Subject: Tracked bomb disposal robot, 50 a year

We equip police bomb squads and need a tracked robot with an arm, a gripper and a raised camera. The operator stays at a distance while it looks at a suspect object, moves it, or aims a water disruptor at it.

It has to pass a 700 mm doorway and fit a 1.2 m van floor, camera mast included and the arm aside. Ready to work, with the disruptor and its camera, it may weigh 84 kg, so that four people can lift it in. It should drive at 4 km/h, climb a 30 degree slope with the arm drawn in, and run for 3 hours. Our chargers suit 36 V packs, which must change without tools.

With the disruptor fitted, the arm must hold 7 kg at full reach on level ground, at least 1 m ahead of the robot's own front edge. It must also work to either side without turning the vehicle. The gripper opens to 180 mm. If the stop button is pressed or power fails, the arm and the grip must stay where they are. The raised camera looks from at least 700 mm above ground.

The robot works in rain and mud and is hosed down afterwards, so IP66. The disruptor weighs 2.7 kg and is held on a 46 mm diameter. Accessories use MIL-STD-1913 rails, and end tools an ISO 9409-1-50-4-M6 flange.

We aim at 45,000 euros a robot for parts and labour, without the disruptor. You are a machine shop with three-axis mills and lathes. Please plan no five-axis work, and pay for a moulding tool only where it makes at least 100 pieces a year.

## Design

**Not falling on its nose**

The hardest line in the brief is 7 kg at full reach. The arm has to reach 1 m past the tracks, and everything behind the front axle has to outweigh it.

I take a wheelbase of 630 mm, which makes the tracks 910 mm long over the cleats. With the turret in the middle, an arm of 1,450 mm reaches only 1,450 - 455 = 995 mm past the front edge. I therefore set the turret 146 mm ahead of the middle, which gives 1,141 mm. The load then hangs 1,281 mm ahead of the front axle.

That decides where the heavy things go. Driving the front wheels would bring about 5.2 kg of gearboxes forward by 0.63 m and 4.4 kg of motors by 0.45 m. The loss is 5.3 kg m, or 4 kg of payload. So the rear wheels drive, and their motors lie forward from right-angle gearboxes inside the hull. The two battery packs, 4 kg each, sit toward the rear of their boxes inside the track loops. That space is otherwise empty, and the hull floor is already full of electronics. The mast stands behind the hull.

With the turret another 40 mm ahead, the robot would by my estimate tip at 7.5 kg with the disruptor on. That is enough, but only just: a jolt as the arm stops could still tip it with a suspect object in the jaws. Without those 40 mm the lever of the load is shorter, and so is that of more than 30 kg of arm, turret and pedestal. So it tips at (7.5 x 1,321 + 30 x 40) / 1,281 = 8.7 kg.

**Tracks and hull**

On a 30 degree slope a robot of 95 kg needs 465 N, plus about 80 N of rolling resistance. At the belt's 124 mm pitch radius that is 34 N m a side, and each drive is rated at 40. One wheel turn moves 39 ribs of 20 mm, so 110 rpm gives 5.1 km/h.

The wheel has 13 fins, one for every third rib. Wheels are needed at 200 a year, and side boxes and doors at 100 each, so they earn injection moulds: glass-filled nylon for the wheels, PC-ABS for the boxes and doors. The right box is the left one turned over, so both share a tool. The belts are moulded rubber round an endless aramid ply, which takes the pull. The rear axle carriers slide 4 mm each way to tension them.

The hull is a tub of 775 x 236 x 150 mm. Milled from solid it would start as a 74 kg block. Welded from sheet it would have long seams to keep watertight and straight. I sand-cast it in A356 with 5 mm walls and 1.1 degrees of draft, leave stock on the rim and pads, 3 mm of it on the rim, and mill only where something is fitted. Nose, camera housings and accessory box come at 50 a year, too few for a mould, so they are printed in nylon powder.

**One gear unit, five times**

At full reach the payload asks 7 x 9.81 x 1.45 = 100 N m of the shoulder. With the arm's own weight and the disruptor I estimate 261 N m. A size 25 strain wave set carries 140 N m on average. One larger gear would do for the shoulder, but it would be a second design with its own seats and seals. Two size 25 sets, one on each side, give 280 N m. That is only 7% above an estimate, which has to be summed part by part.

The same cartridge then serves turret, elbow and wrist pitch. That makes 250 a year of one set of turned pieces, which is the main thing I do for the price.

| Joint | Needed | Available |
|---|---|---|
| Shoulder | 261 N m | 280 N m |
| Elbow | about 125 N m | 138 N m |
| Wrist pitch | about 55 N m | 138 N m |
| Turret, 15 degree cross slope | 261 x sin 15 = 68 N m | 140 N m |
| Wrist roll, 7 kg held 150 mm off axis | 10 N m | 14 N m |

Turret and shoulder motors are frameless ones of 0.75 N m. They drive through 2:1 bevels and 160:1 gears: 0.75 x 320 x 0.62 = 149 N m, so the gear sets the limit. Elbow and wrist motors lie flat in the forearm and drive by toothed belts.

The turret needs more than the cartridge's own crossed roller bearing. A tilting moment of 261 N m on its 52.5 mm pitch circle amounts to 9.9 kN against a rating of 10.6. I add a slim 80 x 96 mm bearing in the pedestal, where the same moment is 5.9 kN against 15.5.

Every arm joint has a spring-applied brake of 0.6 N m or one built into its motor. The two at the shoulder hold 2 x 0.6 x 320 = 384 N m. One alone would hold 192, less than the 261 needed, and I do not want to count on gear friction for the rest. The stop button opens two switches in series, and the brakes close when that supply falls.

**Arm structure**

Upper arm, forearm and wrist are pairs of milled 6061 shells. At this volume that needs no tooling, and each half is open for wiring. Twelve spring pins in the upper arm's seam stop its halves sliding on each other under torsion. Shoulder housings, turret base, links and fingers are 7075. The pedestal's four slopes are milled on an angle plate, so three axes are enough for it.

**A grip meant to stay shut**

To hold 7 kg by friction at 0.5, each finger must press with 69 N. One worm drives two wheels, one for each finger, and its lead angle of 4.8 degrees does not run backward at rest if friction exceeds 0.08. A spur drive would need a further brake. At its short-time peak the motor gives 7 x 19 x 0.45 = 60 N m at the two wheels together, or about 330 N at each finger on 90 mm links. The parallel links open the pads to 206 mm.

**Wires and water**

The turret and wrist roll pass their wires through slip rings, and shoulder, elbow and wrist pitch through hollow 11 mm spindles. An outside cable loop with plugs joins hull and pedestal. Most shafts have lip seals, and most covers lie on cord or O-rings. Strain wave sets, bevel gears, worm wheels, bearings, motors, brakes, slip rings, cameras and packs are bought.

**Building and servicing it**

The electronics tray goes into the tub first, then bogies, drives, boxes, wheels and tracks, and then the deck. Cartridges, forearm, wrist and gripper are built on the bench. The arm is built up on the left shoulder housing and closed by the right one. Both stand over shims, so that the two shoulder bearings do not strain each other. Packs slide out behind a door with one thumb screw. Once the track is slackened, a linch pin frees each wheel. Unplugging the cable and undoing four studs frees the whole arm.

**Check against the brief**

- Doorway, 700 mm: met, 598 mm over the pads on the doors, and hardly more with the camera head turned to its worst side.
- Van floor, 1.2 m: met, about 1.09 m with the camera head panned and tilted to its worst angle.
- Mass, 84 kg: missed. My estimate is 94.7 kg. Taking out the packs saves 8 kg for lifting. In all 10.7 kg must go, from forearm, wrist and gripper first, since weight saved behind the front axle costs payload; where has to be worked out part by part. Until then the arm comes off at its studs and is lifted in by itself.
- 7 kg at full reach: not shown yet. On level ground I estimate 1.7 kg to spare, of which the weight saving may take some; to be tested, also with a sudden stop of the arm. A downslope of about 4 degrees uses that up, so on slopes the arm is drawn in. The computer must enforce this to all sides, from its inertial sensor and the joint angles, always for the worst of 7 kg in the jaws or none, and disruptor on or off, since uphill a load in front steadies the robot. No robot is released without this limit.
- 1 m ahead of the front edge: met, 1.14 m. The disruptor keeps the wrist bent by 10 degrees, which costs only 5 mm.
- Work to either side: the turret turns, but tipping sideways is not shown. Over the track's edge 101.7 x 9.81 x 0.295 = 294 N m stand against 261, and weight saved in the hull could use up nearly all the difference; to be worked out with it and tested.
- Gripper opening, 180 mm: met, 206 mm.
- Arm and grip hold without power: arm met on paper by its brakes, 384 N m against 261 at the shoulder; grip not shown, since a greased worm can creep when shaken. Both are to be tested, and if the grip creeps, the jaw motor needs a brake.
- Camera height, 700 mm: met, 805 mm level and about 735 mm tilted fully down.
- Speed, 4 km/h: met on paper, 5.1 km/h.
- 30 degree slope: enough torque; stability to be tested.
- 3 hours: 1,440 Wh allows 480 W on average; to be tested.
- 36 V packs changed without tools, disruptor seat, rails and flange: met, by a thumb screw, a 46 mm bore, the MIL-STD-1913 profile and four M6 on 50 mm.
- IP66: to be tested. The screws through the tub's walls rely on thread locker to seal, and the pan bearings are bonded into seats left as printed.
- Moulds only from 100 pieces a year: met; belts, side boxes, doors and finger pads are the fewest, at 100 each. The tub needs a sand-casting pattern for 50 a year, but no permanent mould.
- No five-axis work: met on paper, with sloping faces tilted in the set-up.
- 45,000 euros: not costed. The shared cartridge, the few moulds and the stock gears serve it.
- Operator at a distance: by mesh radio; the squads must name the distance, and the range is to be tested.

Some other weak spots stay open. With the disruptor on, the wrist must stay pitched at least 10 degrees down from the forearm, and the gripper may roll only with its jaws shut; only the controller is meant to enforce this. With the barrel taken out, the tool clamp still touches the forearm about 10 degrees before the wrist's upper stop, and a finger can reach a shoulder's gear case. Before release the clamp must hold the barrel farther out, and elbow and wrist need stops against the other contacts. In the gear spindle's flange about 1 mm is left between screw and dowel holes; its strength at the 229 N m peak has to be worked out. The pan and tilt servos are rated at 2 N m but may hold only half of that continuously, against about 0.6 needed, which their maker must confirm.

The model that follows doesn't have this yet:

- Weight saving: this holds up release, unless the squads accept lifting the arm in separately.
- A tool clamp that holds the barrel farther out, and elbow and wrist stops against the other contacts: these hold up release too.

design.py (build123d, millimetres) builds the pieces and their assembly, and ends with product, the parts list, where each made piece names the folder of its shop programs. Its other words: bodies: what moves as one, the first standing still; joins: how the copies of a body hold; joints: a tree, each at 0 in the pose drawn; loops: pins that close a linkage; couples: gears, screws, belts and cables; cables: drawn only; order: each copy with the way it comes from, and how far; show: about six seconds of the product at work; yearly: how many are made in a year; spec: the ratings, loads, sizes and flows of such a product; drives: what moves each axis; tools: tool points with their payload; harnesses: wires and cables with their ends, holds and runs, cut to length; tolerances: datums, sizes and fits that matter, by piece. Part 1 of 6:

FILE: design.py
"""Tracked bomb disposal robot: two cleated tracks, a five-axis arm with a parallel gripper, and a pan-tilt camera mast."""
import math
from contextlib import contextmanager
from dataclasses import dataclass, replace

from build123d import *


# ---- Axes and pose. The robot faces -y, and +x is its left.
TURRET_Y, SHOULDER_Z = -146, 480
UPPER_ARM, FOREARM = 580, 370
TURRET_ANGLE, SHOULDER_ANGLE, ELBOW_ANGLE, WRIST_ANGLE, PAN_ANGLE = -6, 121, -161, -12, -13
MAST_X, MAST_Y, TILT_Z = -132, 466, 718

# ---- Running gear. Its pieces have z outward from the robot's middle, along their axle.
WHEELBASE, AXLE_Z, TRACK_X, TRACK_WIDTH, WHEEL_PCD, WHEEL_POSTS = 630, 140, 220, 150, 51, 5
RIB_PITCH, RIBS, CLEATS, SPOKES, BAND_BLOCKS = 20, 102, 25, 13, 8
CORD_R = 3 * SPOKES * RIB_PITCH / math.tau  # a fin meets every third rib
BELT_IN, BELT_OUT, RIB_HEIGHT, RIB_GAP = 121.6, 126.6, 4, 17
HORN_HEIGHT, LANE, TREAD = 10, (16, 31.5), (16.5, 31)  # from z to z: the smooth lanes beside the guide horns, and the rollers' treads that run in them
FLUTES = 10
TREAD_D = round(FLUTES * RIB_PITCH / math.pi, 1)  # it keeps the flutes 1.6 above the ribs, and in step with them
SPOKE_UNDERSIDE = [(31, 28), (95, 18), (106.2, 38.8), (108, 0)]  # (radius, z): the wheel's mould parts here
BOGIE_Y, ROLLER_SPAN, ROLLER_Z, ROLLER_D, ROLLER_END = 4, 200, 50, 52, 66
AXLE_BEARINGS, AXLE_SEAL, GEARBOX_FACE, LINCH_AT = (138, 170), 185, 134, 265
TRACK_MOTOR_AT, TRACK_FLANGE, TRACK_MOTOR_D, TRACK_MOTOR_LENGTH = (-24, 42), (76, 64), 70, 130  # the motors lie forward from right-angle gearboxes
AXLE_SEAT, ROLLER_SEAT, TURRET_SEAT = 46.98, 27.98, 95.97  # N7 seats of the bearings 6005, 6001 and CRBS 808
TAKE_UP, CARRIER_SIZE, CARRIER_HOLES, JACK_AT = 4, (124, 96), (96, 72), -82  # the rear axles slide each way to tension the tracks
WHEEL_HEX, DRIVE_HEX, ROLLER_HEX, HEX_PLAY = 22, 19, 10, 0.06  # across flats
HUB_KEYS, HUB_KEY_WIDTH, HUB_KEY_END, CORD_WIDTH, CORD_PLY = 6, 5, -8, 140, 1
BOX_Z, BOX_FRONT, BOX_REAR, BOX_HALF, BOX_IN, BOX_OUT, DOOR_OUT, BOX_WALL = 153, -175, 123, 61, 118.5, 280, 296, 3.5
DOOR_HINGE, HINGE_PIN, HINGE_SEAT, HINGE_BORE, KNUCKLE, DOOR_SWING, BATTERY_PORT = (-181, 281), 4, 3.9, 4.3, 17, 108.5, -30
PACK_SEAT, PACK_END, PACK_RIBS, PORT_D, DOCK_BACK = 140, 275, (-70, 10, 60), 24, 98
PACK_FRONT, PACK_REAR, PACK_HALF = -96, 114, 53  # the packs lie aft in their boxes, against the arm's load
CHEVRONS, CHEVRON_PITCH, CHEVRON_LEAN = 79, 93, 15

# ---- Hull
BELLY, RIM, DECK, PLATE, GASKET = 85, 235, 276, 4, 1
TUB_FRONT, TUB_REAR, TUB_HALF, TUB_WALL, RIM_HALF, PAD_X = -364, 400, 106, 5, 118, 110
SAND_DRAFT, MOULD_DRAFT, CAST_STOCK = 1.1, 0.6, 3
WALL_FILLET, RIB_FILLET = 1.6, 1  # inside corners of the mouldings
DECK_FRONT, DECK_REAR, NOTCH_Z, LID_TOP, TRAY_Z = -306, 116, 187, 242, 101
PLATE_REAR_ROW = 106  # the deck plate's last screws; the middle one keeps its edge down on the cord
LAMP_SILL = 2.5  # the wall that stays between a lamp's recess and the tub
SEAM_BAR, SEAM_BAR_DEPTH = (108, 134), 8  # from y to y: it carries the gasket under the seam of deck and lid
NOSE_SIDE = [(DECK_FRONT, 280), (-318, 280), (-326, 262), (-386, 160), (-382, 122), (-364.5, 112), (-364.5, NOTCH_Z), (DECK_FRONT, NOTCH_Z)]
NOSE_EYE, WHITE_LAMP, IR_LAMP = 208, (66, -350, 205), (68, -328, 247)
POD_OUTLINE = [(63, -48, 16), (63, 58, 16), (44, 79, 16), (-70, 79, 16), (-104, 12, 16), (-84, -48, 40), (-40, -76, 40), (20, -72, 40)]
RAIL_D, RAIL_WALL, RAIL_BEND, FOOT, POD_TOP = 32, 2, 40, 6, 243
RAIL_PATH = [(124, -372, POD_TOP + FOOT), (124, -372, 302), (204, -362, 341), (280, -300, 341), (280, 130, 341), (203, 178, 341), (122, 170, 300), (122, 170, LID_TOP + FOOT)]
HANDLE_PATH = [(-122, 381, 261), (-122, 420, 300), (122, 420, 300), (122, 381, 261)]
SLEEVE, SLEEVES_Y = 104, (-202, 33)
AERIAL, STOP_BUTTON, MAIN_SWITCH, ARM_SOCKET, MAST_SOCKET = (55, 247), (-20, 300), (30, 368), (20, 150), (-70, 372)
ARM_THREAD, ARM_PLUG_LENGTH = 17, 44  # the arm cable has M17 plugs
PEDESTAL_TOP, PEDESTAL_LEDGE, PEDESTAL_BASE, PEDESTAL_CROWN, STUD_AT, NUT_Z = 347, 332, 108, 86, 90, 310
PEDESTAL_PIN, PEDESTAL_PIN_HOLE = (98, 79), 6.1  # one round hole and one slot, a fit for the hand
STUD_HEX, STUD_SEAT = 13, 296  # each stud's hexagon slides through its thumb nut, and takes a socket from above
MAST_D, MAST_FOOT, MAST_TOP, MAST_HOLE, CAP_HOLE, SADDLE = 42, 270, 606, 578, 622, (-80, -58)

# ---- Gear cartridge, z inward from its output face
CASE_D, CASE_FLANGE, CASE_GROOVE, CASE_STEP, CASE_SEAT, CASE_BACK, APEX = 80, 100, 29, 37, 45, 55, 78
HUB_D, HUB_AT, HUB_PCD, CASE_PCD, SPLINE_PCD, WIRE_BORE = 55, 14, 42, 92, 75, 11
RING_THREAD, SPLINE_FACE, INPUT_FACE, INPUT_SHOULDER, INPUT_D, SEAL_JOURNAL, KEY_AT = 72, 57, 59, 59.5, 26, 28, 63
WAVE_RATIO, BEVEL_MODULE, BEVEL_TEETH, PINION_TEETH, BEVEL_FACE = 160, 1.5, 32, 16, 8
RING_SHIM = 0.3  # one on each side of the inner ring, chosen to nip it by 0.02 when the spindle is home; the turret has none, so its ring floats
HUB_TOP = 23 + RING_SHIM
TURRET_HUB_Z, CAP_D, CAP_RING, SLIP_RING_D = 302, 121, 41, 30

# ---- Motor can, z outward from the apex of its bevel pair
NECK_FACE, NECK_PCD, STATOR_AT, END_PLATE_AT, BRAKE_AT, CAN_BOARD_AT, CAN_END = 54, 42, 110, 127, 136, 161, 195
CAN_SEAM, CAN_SCREW_AT, CAN_STEP, CAN_RING, BRAKE_FLAT = 118, 120.8, 123.3, 125.9, 2.5  # the screws lie outside the O-ring
BOARD_SIZE, BOARD_HOLES, POWER_SIZE, POWER_HOLES = (60, 44), (50, 34), (160, 110), (150, 100)

# ---- Arm links: x along the link, y upward when it points ahead, z to the robot's right
ARM_WALL, ARM_FLOOR, HUB_FLOOR, LUG_OUT = 4, 3, 6, 3.5
UPPER_R, UPPER_BACK, UPPER_FACE, SEAM_BAND = 46, -25, 19, 1
FORE_R, FORE_HALF, FORE_BULGE, FORE_BACK, FORE_SEAM, FORE_FACE = 55, 50, -27, -40, -92, -110
WRIST_R, WRIST_HALF, WRIST_FRONT, WRIST_BACK, WRIST_SEAM, WRIST_FACE, SPARE_LEAN = 46, 50, 168, -38, 36, 48, 25
HOUSING_IN, HOUSING_OUT, BASE_TOP = HUB_AT + CASE_BACK, 122, -78
POST_WAY, POST_HOLES, POST_BORE, POST_BORE_Z = (14, -101), (30, 24), 14, 92  # where the wires pass from the base into the posts, and up in them
POST_SHIM = 0.5  # chosen at assembly, so that the two shoulder bearings don't press on each other
BASE_SIDE, UPPER_BOSSES = HOUSING_IN - POST_SHIM, [(0, 37), (0, -37)]
SEAM_PINS, SEAM_PIN_LENGTH = [(UPPER_ARM - 96 * k, y) for k in range(6) for _, y in UPPER_BOSSES], 16  # they carry the seam's shear, 3.1 kN each at the turret's peak
BASE_BOTTOM = TURRET_HUB_Z + CASE_BACK - SHOULDER_Z
FLAT_MOTORS, MOTOR_PLATE_Z, BELT_PITCH, BIG_PULLEY, SMALL_PULLEY = (92, 222), -70, 3, 50, 18
BRIDGE_UNDER, BRIDGE_TOP = 16, 19  # over a flat motor's face: the bridge that carries its brake
UPPER_RAILS, FORE_RAILS, FORE_RAIL_Z, RAIL_PAD, TOOL_X, TOOL_Y = (309, 410), (125, 226), -62, 58, 58, 132
CLAMP_HALF, JAW_BACK, JAW_HEEL, JAW_TOP = 38, 17, 7, 81
ROLL_TEETH, ROLL_PINION_TEETH, ROLL_HEX, ROLL_BRACKET, FLANGE_X, FLANGE_PCD = 41, 17, 21, 122, 198, 50  # module 1
ROLL_OFFSET = (ROLL_TEETH + ROLL_PINION_TEETH) / 2
ROLL_MOTOR_TURN, ROLL_BEARINGS, COLLAR_END, PLUG_BORE = -30, (150, 177), 189, 18  # the motor is set round the roll axis until it clears the hub's screws
ROLL_STACK = [(32, 48), (26, 57), (25, 16), (22, 8)]  # (diameter, length) of gear, motor, brake and encoder
JAW_STACK = [(32, 40), (26, 57), (22, 8)]  # gear, motor and encoder: the motor reaches back through the neck

# ---- Gripper: x as on the wrist, z along the pivots
CASE_REAR, CASE_FRONT, CASE_HALF, LID_SEAM = 228, 360, 30, 25
INNER_PIVOT, OUTER_PIVOT, LINK, LINK_AT, LINK_THICK = (326, 31), (302, 56), 90, 31, 10
WORM_MODULE, WORM_TEETH, WORM_D, GRIP_MOTOR, THRUST_FACE, WORM_BEARING = 2, 19, 24, 300, 308, 348
WORM_SHIM, WORM_FLOAT = 0.5, 0.1  # the shim is chosen at assembly to leave this end float
JAW_HEX = 12  # across the flats of the worm wheels' bores
JAW_JOURNAL = JAW_HEX - 0.08  # it passes the worm wheel, and runs in a 12 mm bush
WORM_LEAD = math.pi * WORM_MODULE
WORM_HELIX = math.degrees(math.atan(WORM_MODULE / WORM_D))
PAD_FACE, FINGER_WINDOW = 18, 12
JAW_SWING = 90 + math.degrees(math.asin((INNER_PIVOT[1] - PAD_FACE) / LINK))

# ---- Mast head: origin on the pan axis, z from the floor
PAN_FLOOR, PAN_RIM, PAN_GEAR_Z, PAN_TEETH, PAN_SERVO_ANGLE, HEAD_X, HEAD_Z, HEAD_FRONT = 638, 692, 678, 36, -15, 21, 805, -54
PAN_BEARINGS, SINK_STEM, PAN_COVER_GLAND = (643, 654), 25, 1.2
HEAD_SIZE, HEAD_LENS, HEAD_THERMAL, HEAD_LAMP_Y = (124, 90, 126), 30, -31, 26
HEAD_POSTS, HEAD_SIDE_POSTS = (112, 78), ((-8, 39), (-56, 13))
PAN_COVER_X, PAN_COVER_Z, PAN_POSTS, PAN_MIDDLE, YOKE_WAY, MAST_CABLE = -30, 672, (81, 53), (22, 0), -16.75, 4.5
ARM_CAMERA_AT, ARM_CAMERA_TILT, ARM_CAMERA_DEPTH = (126, 267, 0), -14, 120
ACCESSORY_SIZE, ACCESSORY_HOLES, ACCESSORY_SHIFT = (116, 136), (102, 122), 8

# ---- Standards
SEALANT, BOND, SHAFT_FLAT, SERVO_HEX, HORN_HEX = 0.3, 0.04, 3.5, 5, 15  # play for sealant and for retaining compound; the flat of an 8 mm shaft
DOWEL, CUP_DOWEL, DOWEL_FIT, REAM_STOCK = 6, 4, 0.02, 0.3  # ISO 8734 m6, in reamed holes
HUB_PLAY, DOWEL_POSITION = 0.05, 0.02  # the dowels of a hub carry torque, and a pilot centres it
DOWEL_TIGHT, DOWEL_SLIP, HUB_SLIP = DOWEL - DOWEL_FIT, DOWEL + DOWEL_FIT, DOWEL + HUB_PLAY
PITCH = {3: 0.5, 4: 0.7, 5: 0.8, 6: 1, 8: 1.25, 12: 1, 17: 1, 72: 1}
CLEARANCE = {2.9: 3.4, 3: 3.4, 4: 4.5, 4.8: 5.5, 5: 5.5, 6: 6.6, 8: 9}
HEAD_D = {2.9: 5.5, 3: 5.5, 4: 7, 4.8: 9, 5: 8.5, 6: 10, 8: 13}
KEY_AF = {2.9: 2, 3: 2.5, 4: 3, 4.8: 3, 5: 4, 6: 5, 8: 6}
BEARINGS = {"608": (8, 22, 7), "6001": (12, 28, 8), "6005": (25, 47, 12), "6201": (12, 32, 10), "6702": (15, 21, 4), "6804": (20, 32, 7), "6805": (25, 37, 7), "7200": (10, 30, 9),
            "RB 4010": (40, 65, 10), "CRBS 808": (80, 96, 8)}
RAIL_SECTION = [(7.8, 0), (7.8, 3.3), (10.6, 6.1), (10.6, 6.7), (7.8, 9.5)]  # MIL-STD-1913
RAIL_LENGTH, RAIL_HEIGHT, RAIL_SLOT, RAIL_PITCH = 66, 9.5, 5.23, 10.01  # MIL-STD-1913

# ---- Turned outlines: (diameter, z) or (diameter, z, chamfer), outside first, then the bore
AXLE = [(0, 112), (22.5, 112, 1), (22.5, 133), (25, 133, 0.5), (25, 136.7), (23.9, 136.7), (23.9, 138), (25, 138), (25, 182), (30, 182, 1), (30, 196, 1), (26, 196), (26, 261), (20, 261), (20, 273, 1), (0, 273)]
WHEEL_HUB = [(36, -24, 1), (37.2, 32), (66, 32), (66, 37, 1), (34, 37), (34, 42, 1), (21.8, 42), (21.8, -24)]
ROLLER_AXLE = [(0, -ROLLER_END), (12, -ROLLER_END, 0.5), (12, ROLLER_END, 0.5), (0, ROLLER_END)]
THUMB_NUT = [(34, 0, 1), (34, 12, 1), (STUD_HEX, 12), (STUD_HEX, 0)]
STUD = [(0, DECK - 16), (8, DECK - 16, 0.8), (8, STUD_SEAT + 1.6), (15, STUD_SEAT + 1.6, 0.8), (15, PEDESTAL_LEDGE, 1), (0, PEDESTAL_LEDGE)]
GEAR_CASE = [(CASE_D, 2, 0.8), (CASE_D, CASE_GROOVE - 2.6), (76.5, CASE_GROOVE - 2.6), (76.5, CASE_GROOVE), (CASE_D, CASE_GROOVE), (CASE_D, CASE_STEP), (84, CASE_STEP, 0.5), (84, CASE_SEAT), (CASE_FLANGE, CASE_SEAT, 0.5),
             (CASE_FLANGE, CASE_BACK, 0.5), (85, CASE_BACK, 0.3), (85, 47), (67, 47), (67, 26), (59, 26), (59, 23), (65, 23), (65, 13.3), (RING_THREAD - 1, 13.3), (RING_THREAD - 1, 13),
             (RING_THREAD + 0.6, 13), (RING_THREAD + 0.6, 11), (RING_THREAD, 11), (RING_THREAD, 2)]
BEARING_RING = [(RING_THREAD, 2, 0.7), (RING_THREAD, 11.5, 0.7), (70, 11.5), (70, 13), (59, 13), (59, 9.5), (65, 9.5), (65, 2, 0.5)]  # it clamps the outer ring, which stands 0.3 out of its seat
INPUT_COVER = [(38, CASE_BACK), (38, SPLINE_FACE), (84.5, SPLINE_FACE), (84.5, INPUT_FACE, 0.3), (35, INPUT_FACE, 0.3), (35, CASE_BACK)]
BEARING_CAP = [(CAP_D - 0.1, CASE_STEP, 0.5), (CAP_D - 0.1, CASE_SEAT - 0.5, 0.4), (84.3, CASE_SEAT - 0.5, 0.3), (84.3, CAP_RING + 1.1), (86.3, CAP_RING + 1.1), (86.3, CAP_RING - 1.1), (84.3, CAP_RING - 1.1),
               (84.3, CASE_STEP + 0.5), (92, CASE_STEP + 0.5), (92, CASE_STEP)]
OUTPUT_HUB = [(HUB_D - 0.02, 0, 0.4), (HUB_D - 0.02, 12.4), (47, 12.4), (47, 13 - RING_SHIM), (39.99, 13 - RING_SHIM), (39.99, HUB_TOP, 0.3), (20, HUB_TOP, 0.3), (20, 19.5), (13, 19.5),
              (13, 0, 1.5)]  # spindle and flexspline are clamped solid on its top face, and dowelled to it
HUB_SPINDLE = [(19.97, 20, 0.3), (19.97, HUB_TOP), (47, HUB_TOP), (47, 25, 0.3), (19.97, 25), (19.97, 28.8, 0.5), (17, 28.8), (17, 47), (15, 47), (15, APEX, 0.4), (WIRE_BORE, APEX, 0.5), (WIRE_BORE, 20, 0.5)]
MOTOR_NECK = [(31.97, 50, 0.4), (31.97, NECK_FACE), (56, NECK_FACE, 0.5), (56, 90), (66, 98), (88, 98, 2), (88, CAN_SEAM), (84.94, CAN_SEAM), (84.94, CAN_STEP), (83.94, CAN_STEP),
              (83.94, CAN_RING - 1.1), (81.7, CAN_RING - 1.1), (81.7, CAN_RING + 1.1),
              (83.94, CAN_RING + 1.1), (83.94, BRAKE_AT, 0.8), (71, BRAKE_AT, 0.4), (71, END_PLATE_AT), (70, END_PLATE_AT), (70, STATOR_AT), (67, STATOR_AT), (67, 101), (50, 101, 1.5), (50, 64), (31.98, 64, 0.3),
              (31.98, 54.5), (27.5, 54.5), (27.5, 50)]
MOTOR_SHAFT = [(0, 17), (7.98, 17, 0.4), (7.98, 36), (12, 36, 0.5), (12, 64.5), (18, 64.5, 1), (18, STATOR_AT), (16.02, STATOR_AT), (16.02, STATOR_AT + 12, 0.4), (11, STATOR_AT + 12), (11, END_PLATE_AT),
               (8, END_PLATE_AT), (8, BRAKE_AT - 1, 0.3), (5.96, BRAKE_AT - 1), (5.96, BRAKE_AT + 9, 0.4), (0, BRAKE_AT + 9)]
END_PLATE = [(70.92, END_PLATE_AT, 0.2), (70.92, BRAKE_AT, 0.3), (17, BRAKE_AT), (17, BRAKE_AT - 2), (21.99, BRAKE_AT - 2), (21.99, END_PLATE_AT, 0.3)]
MOTOR_CAN = [(88, CAN_SEAM, 0.3), (88, BRAKE_AT + 6, 1.5), (80, BRAKE_AT + 6), (80, CAN_END, 1.5), (0, CAN_END), (0, CAN_END - 2), (76.5, CAN_END - 2), (76.5, BRAKE_AT + 0.5), (84, BRAKE_AT + 0.5),
             (84, CAN_STEP + 1.2), (85, CAN_STEP + 0.2), (85, CAN_SEAM, 0.3)]  # the wide mouth takes the screw holes clear over the O-ring
ROUND_COVER = [(0, 1.5), (SLIP_RING_D + 1.5, 1.5), (SLIP_RING_D + 1.5, -5, 0.3), (69.94, -5, 0.4), (69.94, -3.8), (67.7, -3.8), (67.7, -1.6), (69.94, -1.6), (69.94, 0), (84, 0), (84, 5, 1), (0, 5)]
ROLL_COLLAR = [(45.97, 150, 0.5), (45.97, WRIST_FRONT), (70, WRIST_FRONT), (70, 175, 1), (50, 175), (50, COLLAR_END, 1), (36.98, COLLAR_END, 0.3),
               (36.98, ROLL_BEARINGS[1]), (34, ROLL_BEARINGS[1]), (34, ROLL_BEARINGS[0] + 7), (36.98, ROLL_BEARINGS[0] + 7), (36.98, 150, 0.3)]
ROLL_SHAFT = [(20, 130.5, 0.4), (20, 132.7), (19, 132.7), (19, 134), (20, 134), (20, 134.5), (24.6, 134.5), (24.6, 150), (25, 150), (25, ROLL_BEARINGS[1] + 7), (28, ROLL_BEARINGS[1] + 7, 0.5), (28, 190), (63, 190, 0.5), (63, FLANGE_X, 0.5),
              (31.5, FLANGE_X, 0.3), (31.5, 193.5), (10, 193.5, 0.5), (10, 130.5, 0.3)]  # ISO 9409-1-50-4-M6
ROLL_GEAR = [(ROLL_TEETH + 2, 134), (ROLL_TEETH + 2, 146), (28.5, 146), (28.5, 150), (20.8, 150), (20.8, 134)]
ROLL_PINION = [(ROLL_PINION_TEETH + 2, 12), (ROLL_PINION_TEETH + 2, 24), (10, 24, 0.8), (10, 29.5, 0.5), (5.96, 29.5), (5.96, 38, 0.5), (0, 38), (0, 21), (8 + BOND, 21), (8 + BOND, 4, 0.3), (14.2, 4, 0.3), (14.2, 12)]
GRIPPER_NECK = [(31.47, 194, 0.4), (31.47, FLANGE_X), (63, FLANGE_X, 0.5), (63, 205, 0.5), (54, 205), (54, CASE_REAR), (30.97, CASE_REAR), (30.97, CASE_REAR + 3, 0.4), (27, CASE_REAR + 3, 0.4), (27, 194, 0.5)]
WORM = [(18.6, THRUST_FACE + 1.5 + WORM_FLOAT, 0.3), (18.6, 317), (WORM_D + 2 * WORM_MODULE, 317), (WORM_D + 2 * WORM_MODULE, 339), (14, 339), (14, WORM_BEARING - WORM_SHIM),
        (10, WORM_BEARING - WORM_SHIM), (10, 357, 0.4), (0, 357), (0, 325), (8 + BOND, 325), (8 + BOND, THRUST_FACE + 1.5 + WORM_FLOAT)]
WORM_WHEEL = [(20, -15.8, 0.4), (20, -7), (WORM_MODULE * (WORM_TEETH + 3), -7), (WORM_MODULE * (WORM_TEETH + 3), 7), (20, 7), (20, 15.8, 0.4), (11.8, 15.8), (11.8, -15.8)]
JAW_SHAFT = [(0, -40.8), (JAW_JOURNAL, -40.8, 0.4), (JAW_JOURNAL, -15.5), (14, -15.5), (14, 15.5), (JAW_JOURNAL, 15.5), (JAW_JOURNAL, 40.8, 0.4), (0, 40.8)]
LINK_PIN = [(0, -LINK_AT - 2), (7.96, -LINK_AT - 2, 0.3), (7.96, LINK_AT + 2, 0.3), (0, LINK_AT + 2)]
MAST_CAP = [(37.9, 590, 0.5), (37.9, MAST_TOP), (66, MAST_TOP), (66, 611, 1), (56, 611), (34, 634), (34, 636.5), (25, 636.5), (25, PAN_BEARINGS[0] - 0.5, 0.5), (23, PAN_BEARINGS[0] - 0.5),
            (23, PAN_BEARINGS[0]), (20, PAN_BEARINGS[0]), (20, 684, 0.4), (16, 684, 0.3), (16, 664), (13, 664), (13, 632), (24, 632), (24, 590)]
PAN_GEAR = [(23, PAN_BEARINGS[1] + 7), (23, 663), (30, 663, 0.5), (30, PAN_GEAR_Z), (PAN_TEETH + 2, PAN_GEAR_Z), (PAN_TEETH + 2, 684), (20.02, 684, 0.3), (20.02, PAN_BEARINGS[1] + 7, 0.3)]
PAN_PINION = [(PAN_TEETH + 2, 1), (PAN_TEETH + 2, 7), (4.8, 7), (4.8, 1)]
TILT_PIN = [(12, 0, 0.4), (12, 9), (16, 9), (16, 10.5, 0.3), (8.5, 10.5, 0.5), (8.5, 0, 0.5)]


# ======== Sketches and features ========
ALONG_X = Plane.YZ  # sketch (y, z), extruded along x
ALONG_Y = Plane(origin=(0, 0, 0), x_dir=(1, 0, 0), z_dir=(0, -1, 0))  # sketch (x, z), extruded along -y
ON_TOP = Plane(origin=(0, 0, 0), x_dir=(1, 0, 0), z_dir=(0, 1, 0))  # sketch (x, -z), extruded along y
FLIP = Rot(180, 0, 0)
SIDES = (1, -1)


def frame(origin, z, x=None):
    """A place with its z axis, and its x axis where that matters."""
    return Location(Plane(origin=origin, z_dir=z, x_dir=x or ((0, 1, 0) if abs(z[0]) > 0.9 else (1, 0, 0))))


def polar(r, angle):
    return r * math.cos(math.radians(angle)), r * math.sin(math.radians(angle))


def circle_of(pcd, count, start=0):
    return [polar(pcd / 2, start + 360 * k / count) for k in range(count)]


def corners_of(size, at=(0, 0)):
    return [(at[0] + i * size[0] / 2, at[1] + j * size[1] / 2) for i in SIDES for j in SIDES]


def both_x(points):
    """A half outline and its mirror image across x = 0."""
    return [*points, *[(-p[0], *p[1:]) for p in reversed(points) if p[0]]]


def both_y(points):
    return [*points, *[(p[0], -p[1], *p[2:]) for p in reversed(points) if p[1]]]


def outline(points, corner=fillet):
    """A polygon; a third number rounds (or chamfers) that corner."""
    if sum(a[0] * b[1] - a[1] * b[0] for a, b in zip(points, [*points[1:], points[0]])) < 0:
        points = points[::-1]
    stops, edges = [], []
    for before, p, after in zip([points[-1], *points], points, [*points[1:], points[0]]):
        at = Vector(p[:2])
        if len(p) == 2:
            stops.append((at, at))
            continue
        back, on = (Vector(before[:2]) - at).normalized(), (Vector(after[:2]) - at).normalized()
        half = math.radians(back.get_angle(on)) / 2
        leg = p[2] / math.tan(half) if corner is fillet else p[2]
        stops.append((at + back * leg, at + on * leg))
        crown = at + (back + on).normalized() * (p[2] / math.sin(half) - p[2])
        edges.append(Edge.make_three_point_arc(stops[-1][0], crown, stops[-1][1]) if corner is fillet else Edge.make_line(*stops[-1]))
    edges += [Edge.make_line(a[1], b[0]) for a, b in zip(stops, [*stops[1:], stops[0]]) if (a[1] - b[0]).length > 1e-6]
    return Sketch([Face(Wire(edges))])


def rect(x0, x1, y0, y1, r=0):
    with BuildSketch() as sketch:
        with Locations(((x0 + x1) / 2, (y0 + y1) / 2)):
            RectangleRounded(abs(x1 - x0), abs(y1 - y0), r) if r else Rectangle(abs(x1 - x0), abs(y1 - y0))
    return sketch.sketch


def centred(width, height, r=0):
    return rect(-width / 2, width / 2, -height / 2, height / 2, r)


def disc(d, *centres):
    with BuildSketch() as sketch:
        with Locations(*(centres or [(0, 0)])):
            Circle(d / 2)
    return sketch.sketch


def slot(a, b, width):
    with BuildSketch() as sketch:
        SlotCenterPoint(((a[0] + b[0]) / 2, (a[1] + b[1]) / 2), b, width)
    return sketch.sketch


def hexagon(flats):
    with BuildSketch() as sketch:
        RegularPolygon(flats / 2, 6, major_radius=False)
    return sketch.sketch


def blend(sketch, r):
    """Rounds every sharp corner of a one-piece sketch."""
    face = sketch.face()

    def sharp(vertex):
        ways = [e.tangent_at(t) for e in face.edges() for t in (0, 1) if (e.position_at(t) - Vector(vertex)).length < 1e-4]
        return abs(ways[0].dot(ways[1])) < 0.999

    corners = [v for v in face.vertices() if sharp(v)]
    return Sketch([face.fillet_2d(r, corners) if corners else face])


def inset(sketch, by):
    return Sketch([Face(sketch.face().outer_wire().offset_2d(-by))])


def prisms(sketches, z0, z1, plane=Plane.XY):
    """The solids that one sketch, or a list of them, sweeps from z0 to z1 above a plane."""
    plane = Plane(plane) if isinstance(plane, Location) else plane
    faces = [f for s in (sketches if isinstance(sketches, list) else [sketches]) for f in s.faces()]
    return [Solid.extrude(plane.offset(z0) * f, plane.z_dir * (z1 - z0)) for f in faces]


def pad(sketches, z0, z1, plane=Plane.XY):
    add(prisms(sketches, z0, z1, plane))


def pocket(sketches, z0, z1, plane=Plane.XY):
    add(prisms(sketches, z0, z1, plane), mode=Mode.SUBTRACT)


def trim(sketch, z0, z1, plane=Plane.XY):
    add(prisms(sketch, z0, z1, plane), mode=Mode.INTERSECT)


def taper(sections, plane=Plane.XY, mode=Mode.ADD):
    """A ruled loft through (sketch, height) pairs."""
    plane = Plane(plane) if isinstance(plane, Location) else plane
    solid = Solid.make_loft([(plane.offset(z) * s.face()).outer_wire() for s, z in sections], ruled=True)
    if mode != Mode.PRIVATE:
        add(solid, mode=mode)
    return solid


def drawn(sketches, z0, z1, mode=Mode.ADD):
    """A moulded pad or pocket: it narrows from z0 to z1."""
    for sketch in sketches if isinstance(sketches, list) else [sketches]:
        extrude(Pos(0, 0, z0) * sketch, abs(z1 - z0), dir=(0, 0, math.copysign(1, z1 - z0)), taper=MOULD_DRAFT, mode=mode)


def draft_over(depth):
    return depth * math.tan(math.radians(MOULD_DRAFT))


def parted_wall(thick, reach):
    """The section of a moulded wall that is thickest at the parting line."""
    return outline(both_x([(thick / 2 - draft_over(reach), -reach), (thick / 2, 0), (thick / 2 - draft_over(reach), reach)]))


def turn(profile, mode=Mode.ADD):
    revolve(Plane.XZ * outline([(p[0] / 2, *p[1:]) for p in profile], chamfer), Axis.Z, mode=mode)


def turned(profile):
    with BuildPart() as part:
        turn(profile)
    return part.part


def ring(outside, bore, length, z=0):
    return turned([(outside, z), (outside, z + length), (bore, z + length), (bore, z)])


def rim_at(part, z):
    """The outer edges of the largest flat face at that height."""
    return max((f for f in part.faces().filter_by(Plane.XY) if abs(f.center().Z - z) < 1e-4), key=lambda f: f.area).outer_wire().edges()


def inside_corners(edges):
    return [edge for edge in edges if edge.is_interior]


def mirrored(solid, plane):
    with BuildPart() as part:
        add(solid)
        mirror(about=plane, mode=Mode.REPLACE)
    return part.part


def flank(module, teeth, backlash):
    """Points (radius, half angle) on an involute flank of 20 degrees, from root to tip."""
    r, alpha = module * teeth / 2, math.radians(20)
    base, root = r * math.cos(alpha), r - 1.25 * module

    def half(radius):
        a = math.acos(min(base / radius, 1))
        return math.degrees((math.pi * module / 2 - backlash) / (2 * r) + math.tan(alpha) - alpha - math.tan(a) + a)

    start = max(base, r - module)
    return [(root, half(start) + math.degrees(0.2 * module / r)), *[(q, half(q)) for q in (start, (start + r + module) / 2, r + module)]]


def gear_outline(module, teeth, backlash=0.1):
    """Involute teeth, the first of them on +x."""
    root, *curve = flank(module, teeth, backlash)
    with BuildLine(mode=Mode.PRIVATE) as tooth:
        for s in SIDES:
            Line(polar(root[0], s * root[1]), polar(curve[0][0], s * curve[0][1]))
            ThreePointArc(*[polar(r, s * a) for r, a in curve])
        ThreePointArc(*[polar(curve[2][0], s * curve[2][1]) for s in (-1, 0, 1)])
        Line(polar(*root), polar(root[0], 360 / teeth - root[1]))
    return Sketch([Face(Wire([Rot(0, 0, 360 * k / teeth) * edge for k in range(teeth) for edge in tooth.edges()]))])


@dataclass
class Screws:
    """Like screws. Each seat lies under a head with z out of it; grip is the thickness that they clamp."""
    size: float
    length: float
    grip: float
    seats: list
    kind: str = "ISO4762"

    def at(self, *places):
        return replace(self, seats=[place * seat for place in places for seat in self.seats])

    def seen_from(self, place):
        return self.at(place.inverse())


def seats(points, z, place=Location(), down=False):
    return [place * Pos(x, y, z) * (FLIP if down else Location()) for x, y in points]


def drill(places, d, z0, z1):
    with Locations(*[place * Pos(0, 0, (z0 + z1) / 2) for place in places]):
        Cylinder(d / 2, abs(z1 - z0), mode=Mode.SUBTRACT)


def lead_in(mouths, d, wide, angle=30):
    """A cone that widens a bore by so much a side at each mouth, whose z points out of it."""
    with Locations(*mouths):
        Cone(d / 2, d / 2 + wide, wide / math.tan(math.radians(angle)), align=(Align.CENTER, Align.CENTER, Align.MAX), mode=Mode.SUBTRACT)


def clear(screws, sink=0):
    """Clearance holes, with their countersinks, or with counterbores so deep."""
    drill(screws.seats, CLEARANCE[screws.size], -screws.grip, 0)
    if sink:
        drill(screws.seats, HEAD_D[screws.size] + 0.7, 0, sink)
    if screws.kind == "ISO10642":
        with Locations(*screws.seats):
            Cone(screws.size / 2, 1.12 * screws.size, 0.62 * screws.size, align=(Align.CENTER, Align.CENTER, Align.MAX), mode=Mode.SUBTRACT)


def tap(screws, through=0):
    """Tapped holes, blind or through a wall so thick; pilot holes for tapping screws."""
    if screws.kind == "TAPPING":
        drill(screws.seats, round(0.78 * screws.size, 1), -screws.length - 1, -screws.grip)
    elif through:
        drill(screws.seats, screws.size, -screws.grip - through, -screws.grip)
    else:
        pitch = PITCH[screws.size]
        drill(screws.seats, screws.size, -screws.length - 1.5 * pitch, -screws.grip)
        drill(screws.seats, round(screws.size - pitch + 0.01, 1), -screws.length - 3.2 * pitch, -screws.grip)


def dowels(length, proud, places, d=DOWEL):
    """Pins that stand so far out of their places. Each seat lies on a pin's free end."""
    return Screws(d, length, proud, [place * Pos(0, 0, proud) for place in places], "ISO8734")


def dowel_seats(pins, through=0):
    """The holes that pins are pressed into: blind, or through a wall so thick."""
    drill(pins.seats, pins.size - DOWEL_FIT, -pins.grip - through if through else -pins.length - 0.5, -pins.grip)
    if not through:
        drill(pins.seats, pins.size - REAM_STOCK, -pins.length - 1.5, -pins.grip)


def dowel_holes(pins, through=0, play=DOWEL_FIT):
    """The holes that slip over pins: blind, or through a wall so thick."""
    drill(pins.seats, pins.size + play, -pins.grip, through - pins.grip if through else 1)
    if not through:
        drill(pins.seats, pins.size - REAM_STOCK, 0, 2)


# ======== Frames ========
def axle_frame(side, y, z=AXLE_Z):
    return frame((0, y, z), (side, 0, 0), (0, side, 0))


def box_frame(side):
    """The right box is the left one turned over."""
    return frame((0, 0, BOX_Z), (side, 0, 0), (0, 1, 0))


PEDESTAL = Pos(0, TURRET_Y, 0)
TURRET = PEDESTAL * Rot(0, 0, TURRET_ANGLE) * frame((0, 0, SHOULDER_Z), (-1, 0, 0), (0, -1, 0))
UPPER = TURRET * Rot(0, 0, SHOULDER_ANGLE)
FORE = UPPER * Pos(UPPER_ARM, 0, 0) * Rot(0, 0, ELBOW_ANGLE)
WRIST = FORE * Pos(FOREARM, 0, 0) * Rot(0, 0, WRIST_ANGLE)
GRIP = WRIST * Rot(-90, 0, 0)
MAST = Pos(MAST_X, MAST_Y, 0)
PAN = MAST * Rot(0, 0, PAN_ANGLE)
X_AXIS = frame((0, 0, 0), (1, 0, 0))  # for turned pieces that lie along a link
RIGHT_HUB, LEFT_HUB = Pos(0, 0, HUB_AT), FLIP * Pos(0, 0, HUB_AT)
TURRET_HUB = Pos(0, 0, TURRET_HUB_Z)
TURRET_GEAR = frame((0, TURRET_HUB_Z - SHOULDER_Z, 0), (0, 1, 0))
TURRET_CAN = frame((0, TURRET_HUB_Z + APEX - SHOULDER_Z, 0), (-1, 0, 0), (0, -1, 0))
TURRET_COVER = frame((0, BASE_TOP, 0), (0, 1, 0))
SHOULDER_CANS = {s: frame((0, 0, s * (HUB_AT + APEX)), (-1, 0, 0), (0, 0, -1)) for s in SIDES}
TRACK_MOTOR_FACE = frame((TRACK_MOTOR_AT[0], 0, TRACK_MOTOR_AT[1]), (-1, 0, 0), (0, 0, 1))
ROLL_MOTOR = Rot(ROLL_MOTOR_TURN, 0, 0) * frame((ROLL_BRACKET, -ROLL_OFFSET, 0), (1, 0, 0)) * Rot(0, 0, 45)
JAW_MOTOR = frame((GRIP_MOTOR, 0, 0), (1, 0, 0))
SLOPE = frame((0, -(PEDESTAL_BASE + PEDESTAL_CROWN) / 2, (DECK + PLATE + PEDESTAL_TOP) / 2), (0, DECK + PLATE - PEDESTAL_TOP, PEDESTAL_BASE - PEDESTAL_CROWN))
PEDESTAL_SOCKET = Rot(0, 0, 180) * SLOPE * Pos(0, -16, 0)
NOSE_SLOPE = frame((0, -356, 211), (0, -102, 60))
NOSE_CHIN = frame((0, -384, 141), (0, -38, -4))
REAR_CAMERA = Pos(0, TUB_REAR + 5, RIM + CAST_STOCK) * Rot(-SAND_DRAFT, 0, 0) * frame((0, 0, -38), (0, 1, 0))
FORE_SOCKET = frame((48, FORE_HALF, -72), (0, 1, 0))
WRIST_SOCKET = Pos(138, 30, WRIST_BACK) * FLIP
SPARE_SOCKET = Rot(0, 0, SPARE_LEAN) * frame((0, 49, 14), (0, 1, 0))
TOOL_RAIL = frame((TOOL_X, RAIL_PAD, 0), (0, 1, 0))
CAMERA_RAIL = frame((TOOL_X, TOOL_Y + 40, -11), (0, 1, 0))
FINGER_RAIL = frame((106, 7, 0), (0, 1, 0))
FINGER_BACK = frame((20, 22, 0), (30, 84, 0), (84, -30, 0))
WRIST_RAIL = Pos(110, 0, WRIST_FACE + 3)
FORE_RAIL_SEATS = [frame((x, RAIL_PAD, FORE_RAIL_Z), (0, 1, 0)) for x in FORE_RAILS]
UPPER_RAIL_SEATS = [Pos(x, 0, UPPER_FACE + 3) for x in UPPER_RAILS]
ACCESSORY_BOX = FORE_RAIL_SEATS[0] * Pos(0, ACCESSORY_SHIFT, 22)
BOX_SOCKET = frame((32, -ACCESSORY_SIZE[1] / 2, 24), (0, -1, 0))
BOX_POSTS = [frame((x, ACCESSORY_SIZE[1] / 2, z), (0, 1, 0)) for x, z in ((34, 30), (20, 14))]
ARM_CAMERA = Pos(*ARM_CAMERA_AT) * Rot(0, 0, ARM_CAMERA_TILT) * frame((0, 0, 0), (1, 0, 0), (0, 0, -1))
CAMERA_SOCKET = Pos(-16, -27, -ARM_CAMERA_DEPTH) * FLIP
CAMERA_SINK, CAMERA_CONVERTER = frame((0, 52, -32), (0, 1, 0)), Pos(8, 8, 4 - ARM_CAMERA_DEPTH)
HEAD = frame((HEAD_X, HEAD_FRONT, HEAD_Z), (0, -1, 0))
PAN_SERVO = Pos(*polar(PAN_TEETH, PAN_SERVO_ANGLE), PAN_GEAR_Z - 1) * Rot(0, 0, 90)
TILT_SERVO = frame((46, 0, TILT_Z), (1, 0, 0), (0, 0, -1))
PAN_COVER = frame((PAN_COVER_X, 0, PAN_COVER_Z), (-1, 0, 0))
YOKE_BUSH = Pos(YOKE_WAY, 0, HEAD_Z - HEAD_SIZE[1] / 2 - 6)
FRONT_FEET = [Pos(s * RAIL_PATH[0][0], RAIL_PATH[0][1], POD_TOP) for s in SIDES]
REAR_FEET = [Pos(s * RAIL_PATH[-1][0], RAIL_PATH[-1][1], LID_TOP) for s in SIDES]
HANDLE_FEET = [Pos(s * HANDLE_PATH[-1][0], HANDLE_PATH[-1][1], LID_TOP) for s in SIDES]
UNITS = {"Track controller": ((0, 112), (130, 80, 32)), "Computer": ((0, -225), (130, 100, 34)), "Radio": ((0, -125), (90, 60, 22)),
         "Brake resistor": ((0, 54), (120, 30, 30))}  # place on the tray and size
POWER_BOARD = Pos(0, -20, TRAY_Z + 10) * Rot(0, 0, 180)
FORE_BOARDS = [Pos(sum(FLAT_MOTORS) / 2, s * 22.6, FORE_BULGE - 9) * FLIP for s in SIDES]
WRIST_BOARD = Pos(77, 19, WRIST_BACK + 9)


# ======== Screw patterns, each in the frame of the link that it belongs to ========
def lugs_along(xs, half):
    return [(x, s * (half + LUG_OUT)) for x in xs for s in SIDES]

def pod_screws(side):
    return Screws(6, 55, 46, seats([(side * u, v) for u, v in ((-34, -34), (44, -33), (44, 16), (24, 56))], PAD_X + 46))


def unit_screws(name):
    (x, y), (width, length, _) = UNITS[name]
    return Screws(3, 6, 3, seats(corners_of((width + 10, length - 12), (x, y)), TRAY_Z + 5))


RAIL_SCREWS = Screws(4, 8, 2.5, seats([(s * 2 * RAIL_PITCH, 0) for s in SIDES], 2.5))
GEARBOX_SCREWS = Screws(6, 35, 26, seats(circle_of(70, 4), GEARBOX_FACE + 26))
TRACK_MOTOR_SCREWS = Screws(5, 16, 8, seats(corners_of((64, 50)), -8, TRACK_MOTOR_FACE, down=True))
WHEEL_SCREWS = Screws(4.8, 25, 5, seats(circle_of(WHEEL_PCD, WHEEL_POSTS), 37), "TAPPING")
CARRIER_SCREWS = Screws(8, 25, 13.6, seats(corners_of(CARRIER_HOLES), PAD_X + 13.6))
JACK_SCREWS = Screws(6, 25, 17, seats([(JACK_AT, s * 16) for s in SIDES], PAD_X + 17))
BEAM_SCREWS = Screws(8, 16, 7, seats(corners_of((120, 28), (0, BOGIE_Y)), BELLY - 7, down=True))
BOGIE_SCREWS = Screws(8, 20, 7, seats(corners_of((2 * TRACK_X, 28), (0, BOGIE_Y)), BELLY - 9))
ROLLER_SCREWS = Screws(5, 12, 2, [turn_over * Pos(0, 0, ROLLER_END + 2) for turn_over in (Location(), FLIP)], "ISO7380")
BOX_SCREWS = Screws(6, 25, 13.6, seats(corners_of((230, 70), (BATTERY_PORT, 0)), PAD_X + 13.6))
TRAY_SCREWS = Screws(4, 10, 2, seats([(s * 84, y) for s in SIDES for y in (-230, 60, 200)], TRAY_Z + 2))
DECK_SCREWS = Screws(5, 16, 7, seats([(s * 111.5, y) for s in SIDES for y in (-290, -230, -150, -70, 20, 100)], LID_TOP))
LID_SCREWS = Screws(5, 16, 7, seats([*[(s * 111.5, y) for s in SIDES for y in (127, 215, 315)], (0, 127), *[(x, TUB_REAR + 4) for x in (-92, 0, 92)]], LID_TOP))
PLATE_SCREWS = Screws(4, 12, PLATE, seats([*[(s * 97, y) for s in SIDES for y in (-290, 34, PLATE_REAR_ROW)], (0, PLATE_REAR_ROW)], DECK + PLATE), "ISO7380")
NOSE_SCREWS = Screws(4, 12, 6, seats([(s * 92, 266) for s in SIDES], 6 - DECK_FRONT, ALONG_Y.location))
SKID_SCREWS = Screws(4, 30, 22, seats([(s * 56, 130) for s in SIDES], 22 - TUB_FRONT, ALONG_Y.location))
BEZEL_SCREWS = Screws(2.9, 9.5, 4, [*seats([(s * 36, 28) for s in SIDES], 4, NOSE_SLOPE), *seats([(0, 4)], 4, NOSE_CHIN)], "TAPPING")
FOOT_SCREWS = Screws(6, 12, FOOT, seats([(0, s * 26) for s in SIDES], FOOT), "ISO7380")
POD_FOOT_SCREWS = replace(FOOT_SCREWS, length=16)
HANDLE_SCREWS = replace(FOOT_SCREWS, seats=seats([(0, -22), (0, -44)], FOOT))
HUB_SCREWS = Screws(6, 12, HUB_FLOOR, seats(circle_of(HUB_PCD, 6, 30), -HUB_FLOOR, down=True))
CUP_SCREWS = Screws(6, 12, 29 - HUB_TOP, seats(circle_of(30, 8, 22.5), 29))
SPLINE_SCREWS = Screws(4, 12, 5.5, seats(circle_of(SPLINE_PCD, 12, 15), 52.5))
INPUT_COVER_SCREWS = Screws(3, 8, 2, seats(circle_of(SPLINE_PCD, 3, 60), INPUT_FACE), "ISO10642")
BEARING_CAP_SCREWS = Screws(4, 14, 7.5, seats(circle_of(110, 12), CASE_SEAT - 0.5), "ISO10642")
READER_SCREWS = Screws(3, 10, 4.5, seats([polar(SPLINE_PCD / 2, s * 30) for s in SIDES], INPUT_FACE + 2.5), "ISO10642")  # their cones centre the foot
HOUSING_SCREWS = Screws(4, 20, 11, seats([polar(CASE_PCD / 2, a) for a in (0, 45, 90, 135, 225, 315)], HOUSING_IN + 11))
BASE_SCREWS = Screws(4, 45, 36, seats([polar(CASE_PCD / 2, a) for a in (0, 45, 90, 135, 225, 270, 315)], CASE_BACK + 36, TURRET_GEAR))
SEAT_SCREWS = Screws(4, 20, 12, seats(circle_of(CASE_PCD, 8), -HUB_AT - CASE_SEAT + 12))
POST_SCREWS = Screws(8, 50, 38 + POST_SHIM, seats(corners_of(POST_HOLES, POST_WAY), HOUSING_IN + 38))
COVER_SCREWS = Screws(3, 10, 5, seats(circle_of(77, 6, 30), 5), "ISO7380")
NECK_SCREWS = Screws(4, 16, 10, seats(circle_of(NECK_PCD, 4, 45), NECK_FACE + 10))
BRAKE_SCREWS = Screws(3, 20, 16, seats(circle_of(40, 3, 90), BRAKE_AT + 16))
CAN_SCREWS = Screws(3, 6, 1.5, [Rot(0, 0, a) * frame((44, 0, CAN_SCREW_AT), (1, 0, 0)) for a in (0, 120, 240)], "ISO7380")
END_PLATE_SCREWS = Screws(3, 12, 6.3, [Rot(0, 0, a) * frame((41.8, 0, (END_PLATE_AT + BRAKE_AT) / 2), (1, 0, 0)) for a in (0, 120, 240)], "ISO10642")
BOARD_SCREWS = Screws(3, 6, 1.6, seats(corners_of(BOARD_HOLES), 1.6))
POWER_SCREWS = Screws(3, 6, 1.6, seats(corners_of(POWER_HOLES), 1.6))
UPPER_LUGS = [*lugs_along((66, 215, 375, 515), UPPER_R), (UPPER_ARM + UPPER_R + LUG_OUT, 0)]
UPPER_SCREWS = Screws(3, 10, 4, seats(UPPER_LUGS, 4))
FORE_LUGS = [*lugs_along((72, 176, 300), FORE_HALF), (-FORE_R - LUG_OUT, 0), (FOREARM + FORE_R + LUG_OUT, 0)]
FORE_SCREWS = Screws(3, 10, 4, seats(FORE_LUGS, FORE_SEAM - 4, down=True))
WRIST_LUGS = [*lugs_along((26, 132), WRIST_HALF), (-WRIST_R - LUG_OUT, 4), (WRIST_FRONT + LUG_OUT, 30)]  # the front one stands beside the collar
WRIST_SCREWS = Screws(3, 10, 4, seats(WRIST_LUGS, WRIST_SEAM + 4))
MOTOR_PLATE_SCREWS = Screws(4, 10, 3, seats([(0, s * 39.5) for s in SIDES], 3))
FLAT_MOTOR_SCREWS = Screws(3, 8, 3, seats(circle_of(44, 4, 45), 3), "ISO10642")
BRIDGE_SCREWS = Screws(3, 20, BRIDGE_TOP - 3, seats(corners_of((26, 60)), BRIDGE_TOP))
GEARMOTOR_SCREWS = Screws(3, 10, 5, seats(circle_of(26, 4), 5))
ROLL_MOTOR_SCREWS = Screws(3, 12, 8, seats(circle_of(26, 4), 8, ROLL_MOTOR), "ISO7380")
JAW_MOTOR_SCREWS = Screws(3, 12, 8, seats(circle_of(26, 2, 90), 8, JAW_MOTOR))
BRACKET_SCREWS = Screws(4, 10, ARM_FLOOR, seats([(ROLL_BRACKET + 4, y) for y in (-30, 2)], WRIST_BACK, down=True), "ISO7380")
COLLAR_SCREWS = Screws(4, 12, 4, seats(circle_of(60, 6), WRIST_FRONT + 4))
FLANGE_SCREWS = Screws(6, 14, 7, seats(circle_of(FLANGE_PCD, 4), FLANGE_X + 7), "ISO4017")  # a spanner reaches them between the ribs
GRIP_NECK_SCREWS = Screws(4, 12, 5, seats(circle_of(42, 4, 45), CASE_REAR + 5))
PALM_SCREWS = Screws(3, 10, 4, seats(corners_of((40, 34)), CASE_FRONT + 4), "ISO10642")
GRIP_LID_SCREWS = Screws(3, 12, 5, seats([(x, s * y) for x, y in ((235, 28), (286, 28), (354, 46)) for s in SIDES], CASE_HALF), "ISO10642")
PIN_SCREWS = Screws(4, 12, 6, [turn_over * Pos(0, 0, LINK_AT + 8) for turn_over in (Location(), FLIP)], "ISO7380")
JAW_SHAFT_SCREWS = Screws(5, 10, 1.4, [turn_over * Pos(0, 0, LINK_AT + LINK_THICK + 1.2) for turn_over in (Location(), FLIP)], "ISO7380")
FINGER_SCREWS = Screws(3, 4, 0, seats([(x, s * 12) for x in (4, 17, 30) for s in SIDES], 0, FINGER_BACK), "ISO7380")  # they blank the threads for jaw tools
CLAMP_SCREWS = Screws(6, 35, 20.5, seats([(TOOL_X + s * 28, y) for s in SIDES for y in (TOOL_Y + 30, TOOL_Y - 32)], 20))
JAW_SCREWS = Screws(5, 35, JAW_BACK + 7.8, seats([(TOOL_X + s * 1.5 * RAIL_PITCH, RAIL_PAD + RAIL_HEIGHT - 0.4) for s in SIDES], JAW_BACK))  # they lie in slots of the rail
SHOE_SCREW = Screws(4, 40, 34, [frame((RAIL_PITCH / 2, -17, 8.8), (0, -1, 0))])
BOX_SHOE_SCREWS = Screws(4.8, 13, 3, seats([(s * 18, -ACCESSORY_SHIFT) for s in SIDES], 3), "TAPPING")
BOX_LID_SCREWS = Screws(2.9, 9.5, 3, seats(corners_of(ACCESSORY_HOLES), 43), "TAPPING")
MOUNT_SCREWS = Screws(4.8, 13, 3, [frame((0, -49, z), (0, 1, 0)) for z in (-24, -44)], "TAPPING")
CAMERA_FACE_SCREWS = Screws(2.9, 9.5, 3, seats([(s * x, y) for s in SIDES for x, y in ((27, 44), (25, -44))], 3), "TAPPING")
HEAD_FACE_SCREWS = Screws(2.9, 13, 6, seats([*corners_of(HEAD_POSTS), *[(x, s * y) for x, y in HEAD_SIDE_POSTS for s in SIDES]], 6), "TAPPING")
ZOOM_SCREWS = Screws(3, 10, 5, seats(circle_of(62, 4, 45), 5))
SERVO_SCREWS = Screws(3, 8, 3, seats([(13, s * 5.5) for s in SIDES], 3), "ISO10642")
SERVO_FOOT_SCREWS = Screws(3, 12, 8, seats([(-4, 0), (24, 0)], -38, down=True), "ISO7380")
PAN_LID_SCREWS = Screws(2.9, 13, 6, seats(corners_of(PAN_POSTS, PAN_MIDDLE), PAN_RIM + 6), "TAPPING")
PAN_COVER_SCREWS = Screws(2.9, 9.5, 3, seats(corners_of((16, 16)), 3), "TAPPING")
YOKE_SCREWS = Screws(2.9, 9.5, 4, seats(corners_of((56, 84), (HEAD_X, 0)), HEAD_Z - HEAD_SIZE[1] / 2 - 4, down=True), "TAPPING")
PAN_SET_SCREW = Screws(4, 5, 0, [frame((15, 0, PAN_COVER_Z), (1, 0, 0))], "ISO4026")
SHAFT_SET_SCREW = Screws(4, 3, 0, [frame((0, SHAFT_FLAT + 3, 8), (0, 1, 0))], "ISO4026")
WORM_SET_SCREW = Screws(5, 6, 0, [frame((0, SHAFT_FLAT + 6, THRUST_FACE + 5.5), (0, 1, 0))], "ISO4026")
JAW_BRACKET_SCREWS = Screws(3, 10, 5, seats([((GRIP_MOTOR + THRUST_FACE) / 2, s * 8) for s in SIDES], -CASE_HALF, down=True), "ISO10642")
MAST_PINCH_SCREWS = Screws(6, 25, 15.5, [frame((MAST_X - 31, MAST_Y - 13, z), (0, -1, 0)) for z in (287, 301)])
MAST_CLAMP_SCREWS = Screws(6, 25, 14.5, [frame((sum(SADDLE) / 2, HANDLE_PATH[2][1] - 14, HANDLE_PATH[2][2] + s * 22), (0, -1, 0)) for s in SIDES])
HUB_DOWELS = dowels(12, 5, seats(circle_of(HUB_PCD, 2), 0, down=True))
CUP_DOWELS = dowels(12, 5.5, seats(circle_of(33, 4), HUB_TOP), CUP_DOWEL)  # 3.5 kN each at the peak torque; the heads of the cup screws keep them in
POST_DOWELS = dowels(12, 5, seats([(POST_WAY[0] + s * POST_HOLES[0] / 2, POST_WAY[1]) for s in SIDES], BASE_SIDE))
UPPER_DOWELS = dowels(12, 6, seats(UPPER_BOSSES, 0))
PEDESTAL_DOWELS = dowels(20, 10, seats(both_x([PEDESTAL_PIN]), DECK))
FLANGE_DOWEL = dowels(12, 4, seats(circle_of(FLANGE_PCD, 1, 45), FLANGE_X))  # ISO 9409-1


# ======== Running gear ========
def on_belt(s):
    """The place on the belt s mm from its foremost point: y outward from the line of the axles."""
    quarter, s = math.pi * CORD_R / 2, s % (RIBS * RIB_PITCH)
    if s >= RIBS * RIB_PITCH / 2:
        return Rot(0, 0, 180) * on_belt(s - RIBS * RIB_PITCH / 2)
    run = min(max(s - quarter, 0), WHEELBASE)
    return Pos(run - WHEELBASE / 2, 0) * Rot(0, 0, 90 - math.degrees((s - run) / CORD_R))


def belt_loop(r):
    return slot((-WHEELBASE / 2, 0), (WHEELBASE / 2, 0), 2 * r)


def make_cord_ply():
    with BuildPart() as part:
        pad(belt_loop(CORD_R + CORD_PLY / 2) - belt_loop(CORD_R - CORD_PLY / 2), -CORD_WIDTH / 2, CORD_WIDTH / 2)
    return part.part


def track_rubber():
    half, cleat_pitch = TRACK_WIDTH / 2, RIBS * RIB_PITCH / CLEATS
    cleat = outline(both_x([(4.5, BELT_OUT - 1), (2.2, AXLE_Z)]))
    rib = outline(both_x([(2.8, BELT_IN - RIB_HEIGHT), (5, BELT_IN + 1)]))
    horn = outline(both_x([(1.8, BELT_IN - HORN_HEIGHT), (5, BELT_IN + 1)]))
    notch = outline(both_x([(0, BELT_OUT + 1.5), (2, BELT_OUT + 3.5)]))
    band = belt_loop(BELT_OUT + 3) - belt_loop(BELT_OUT - 1) - [on_belt(k * cleat_pitch / BAND_BLOCKS) * notch for k in range(CLEATS * BAND_BLOCKS) if k % BAND_BLOCKS]
    with BuildPart() as part:
        pad(belt_loop(BELT_OUT) - belt_loop(BELT_IN), -half, half)
        pad([on_belt(k * cleat_pitch) * cleat for k in range(CLEATS)], -half, half)
        pad(band, -8, 8)
        noses = [on_belt(k * RIB_PITCH) * rect(-0.75, 0.75, BELT_IN - 1, CORD_R) for k in range(0, RIBS, 4)]  # the mould's ridges that the cords lie on leave these grooves
        pocket([nose & belt_loop(CORD_R - CORD_PLY / 2) for nose in noses], -half, half)
        for s in SIDES:  # drive ribs and guide horns: the wheels' rings run between the horns, the rollers' treads outside them
            pad([on_belt((k + 0.5) * RIB_PITCH) * rib for k in range(RIBS)], s * LANE[1], s * half)
            pad([on_belt((k + 0.5) * RIB_PITCH) * horn for k in range(RIBS)], s * RIB_GAP / 2, s * LANE[0])
    return part.part


def make_track():
    rubber, ply = track_rubber(), make_cord_ply()
    with BuildPart() as part:
        add(rubber)
        add(ply, mode=Mode.SUBTRACT)
    return part.part


def hub_keys(width, out):
    """The keys that carry the torque from the hub into the wheel; they lie over the flats of the axle."""
    return [Rot(0, 0, 360 * (k + 0.5) / HUB_KEYS) * (slot((17.2, 0), (25, 0), width) & centred(2 * out, 10)) for k in range(HUB_KEYS)]
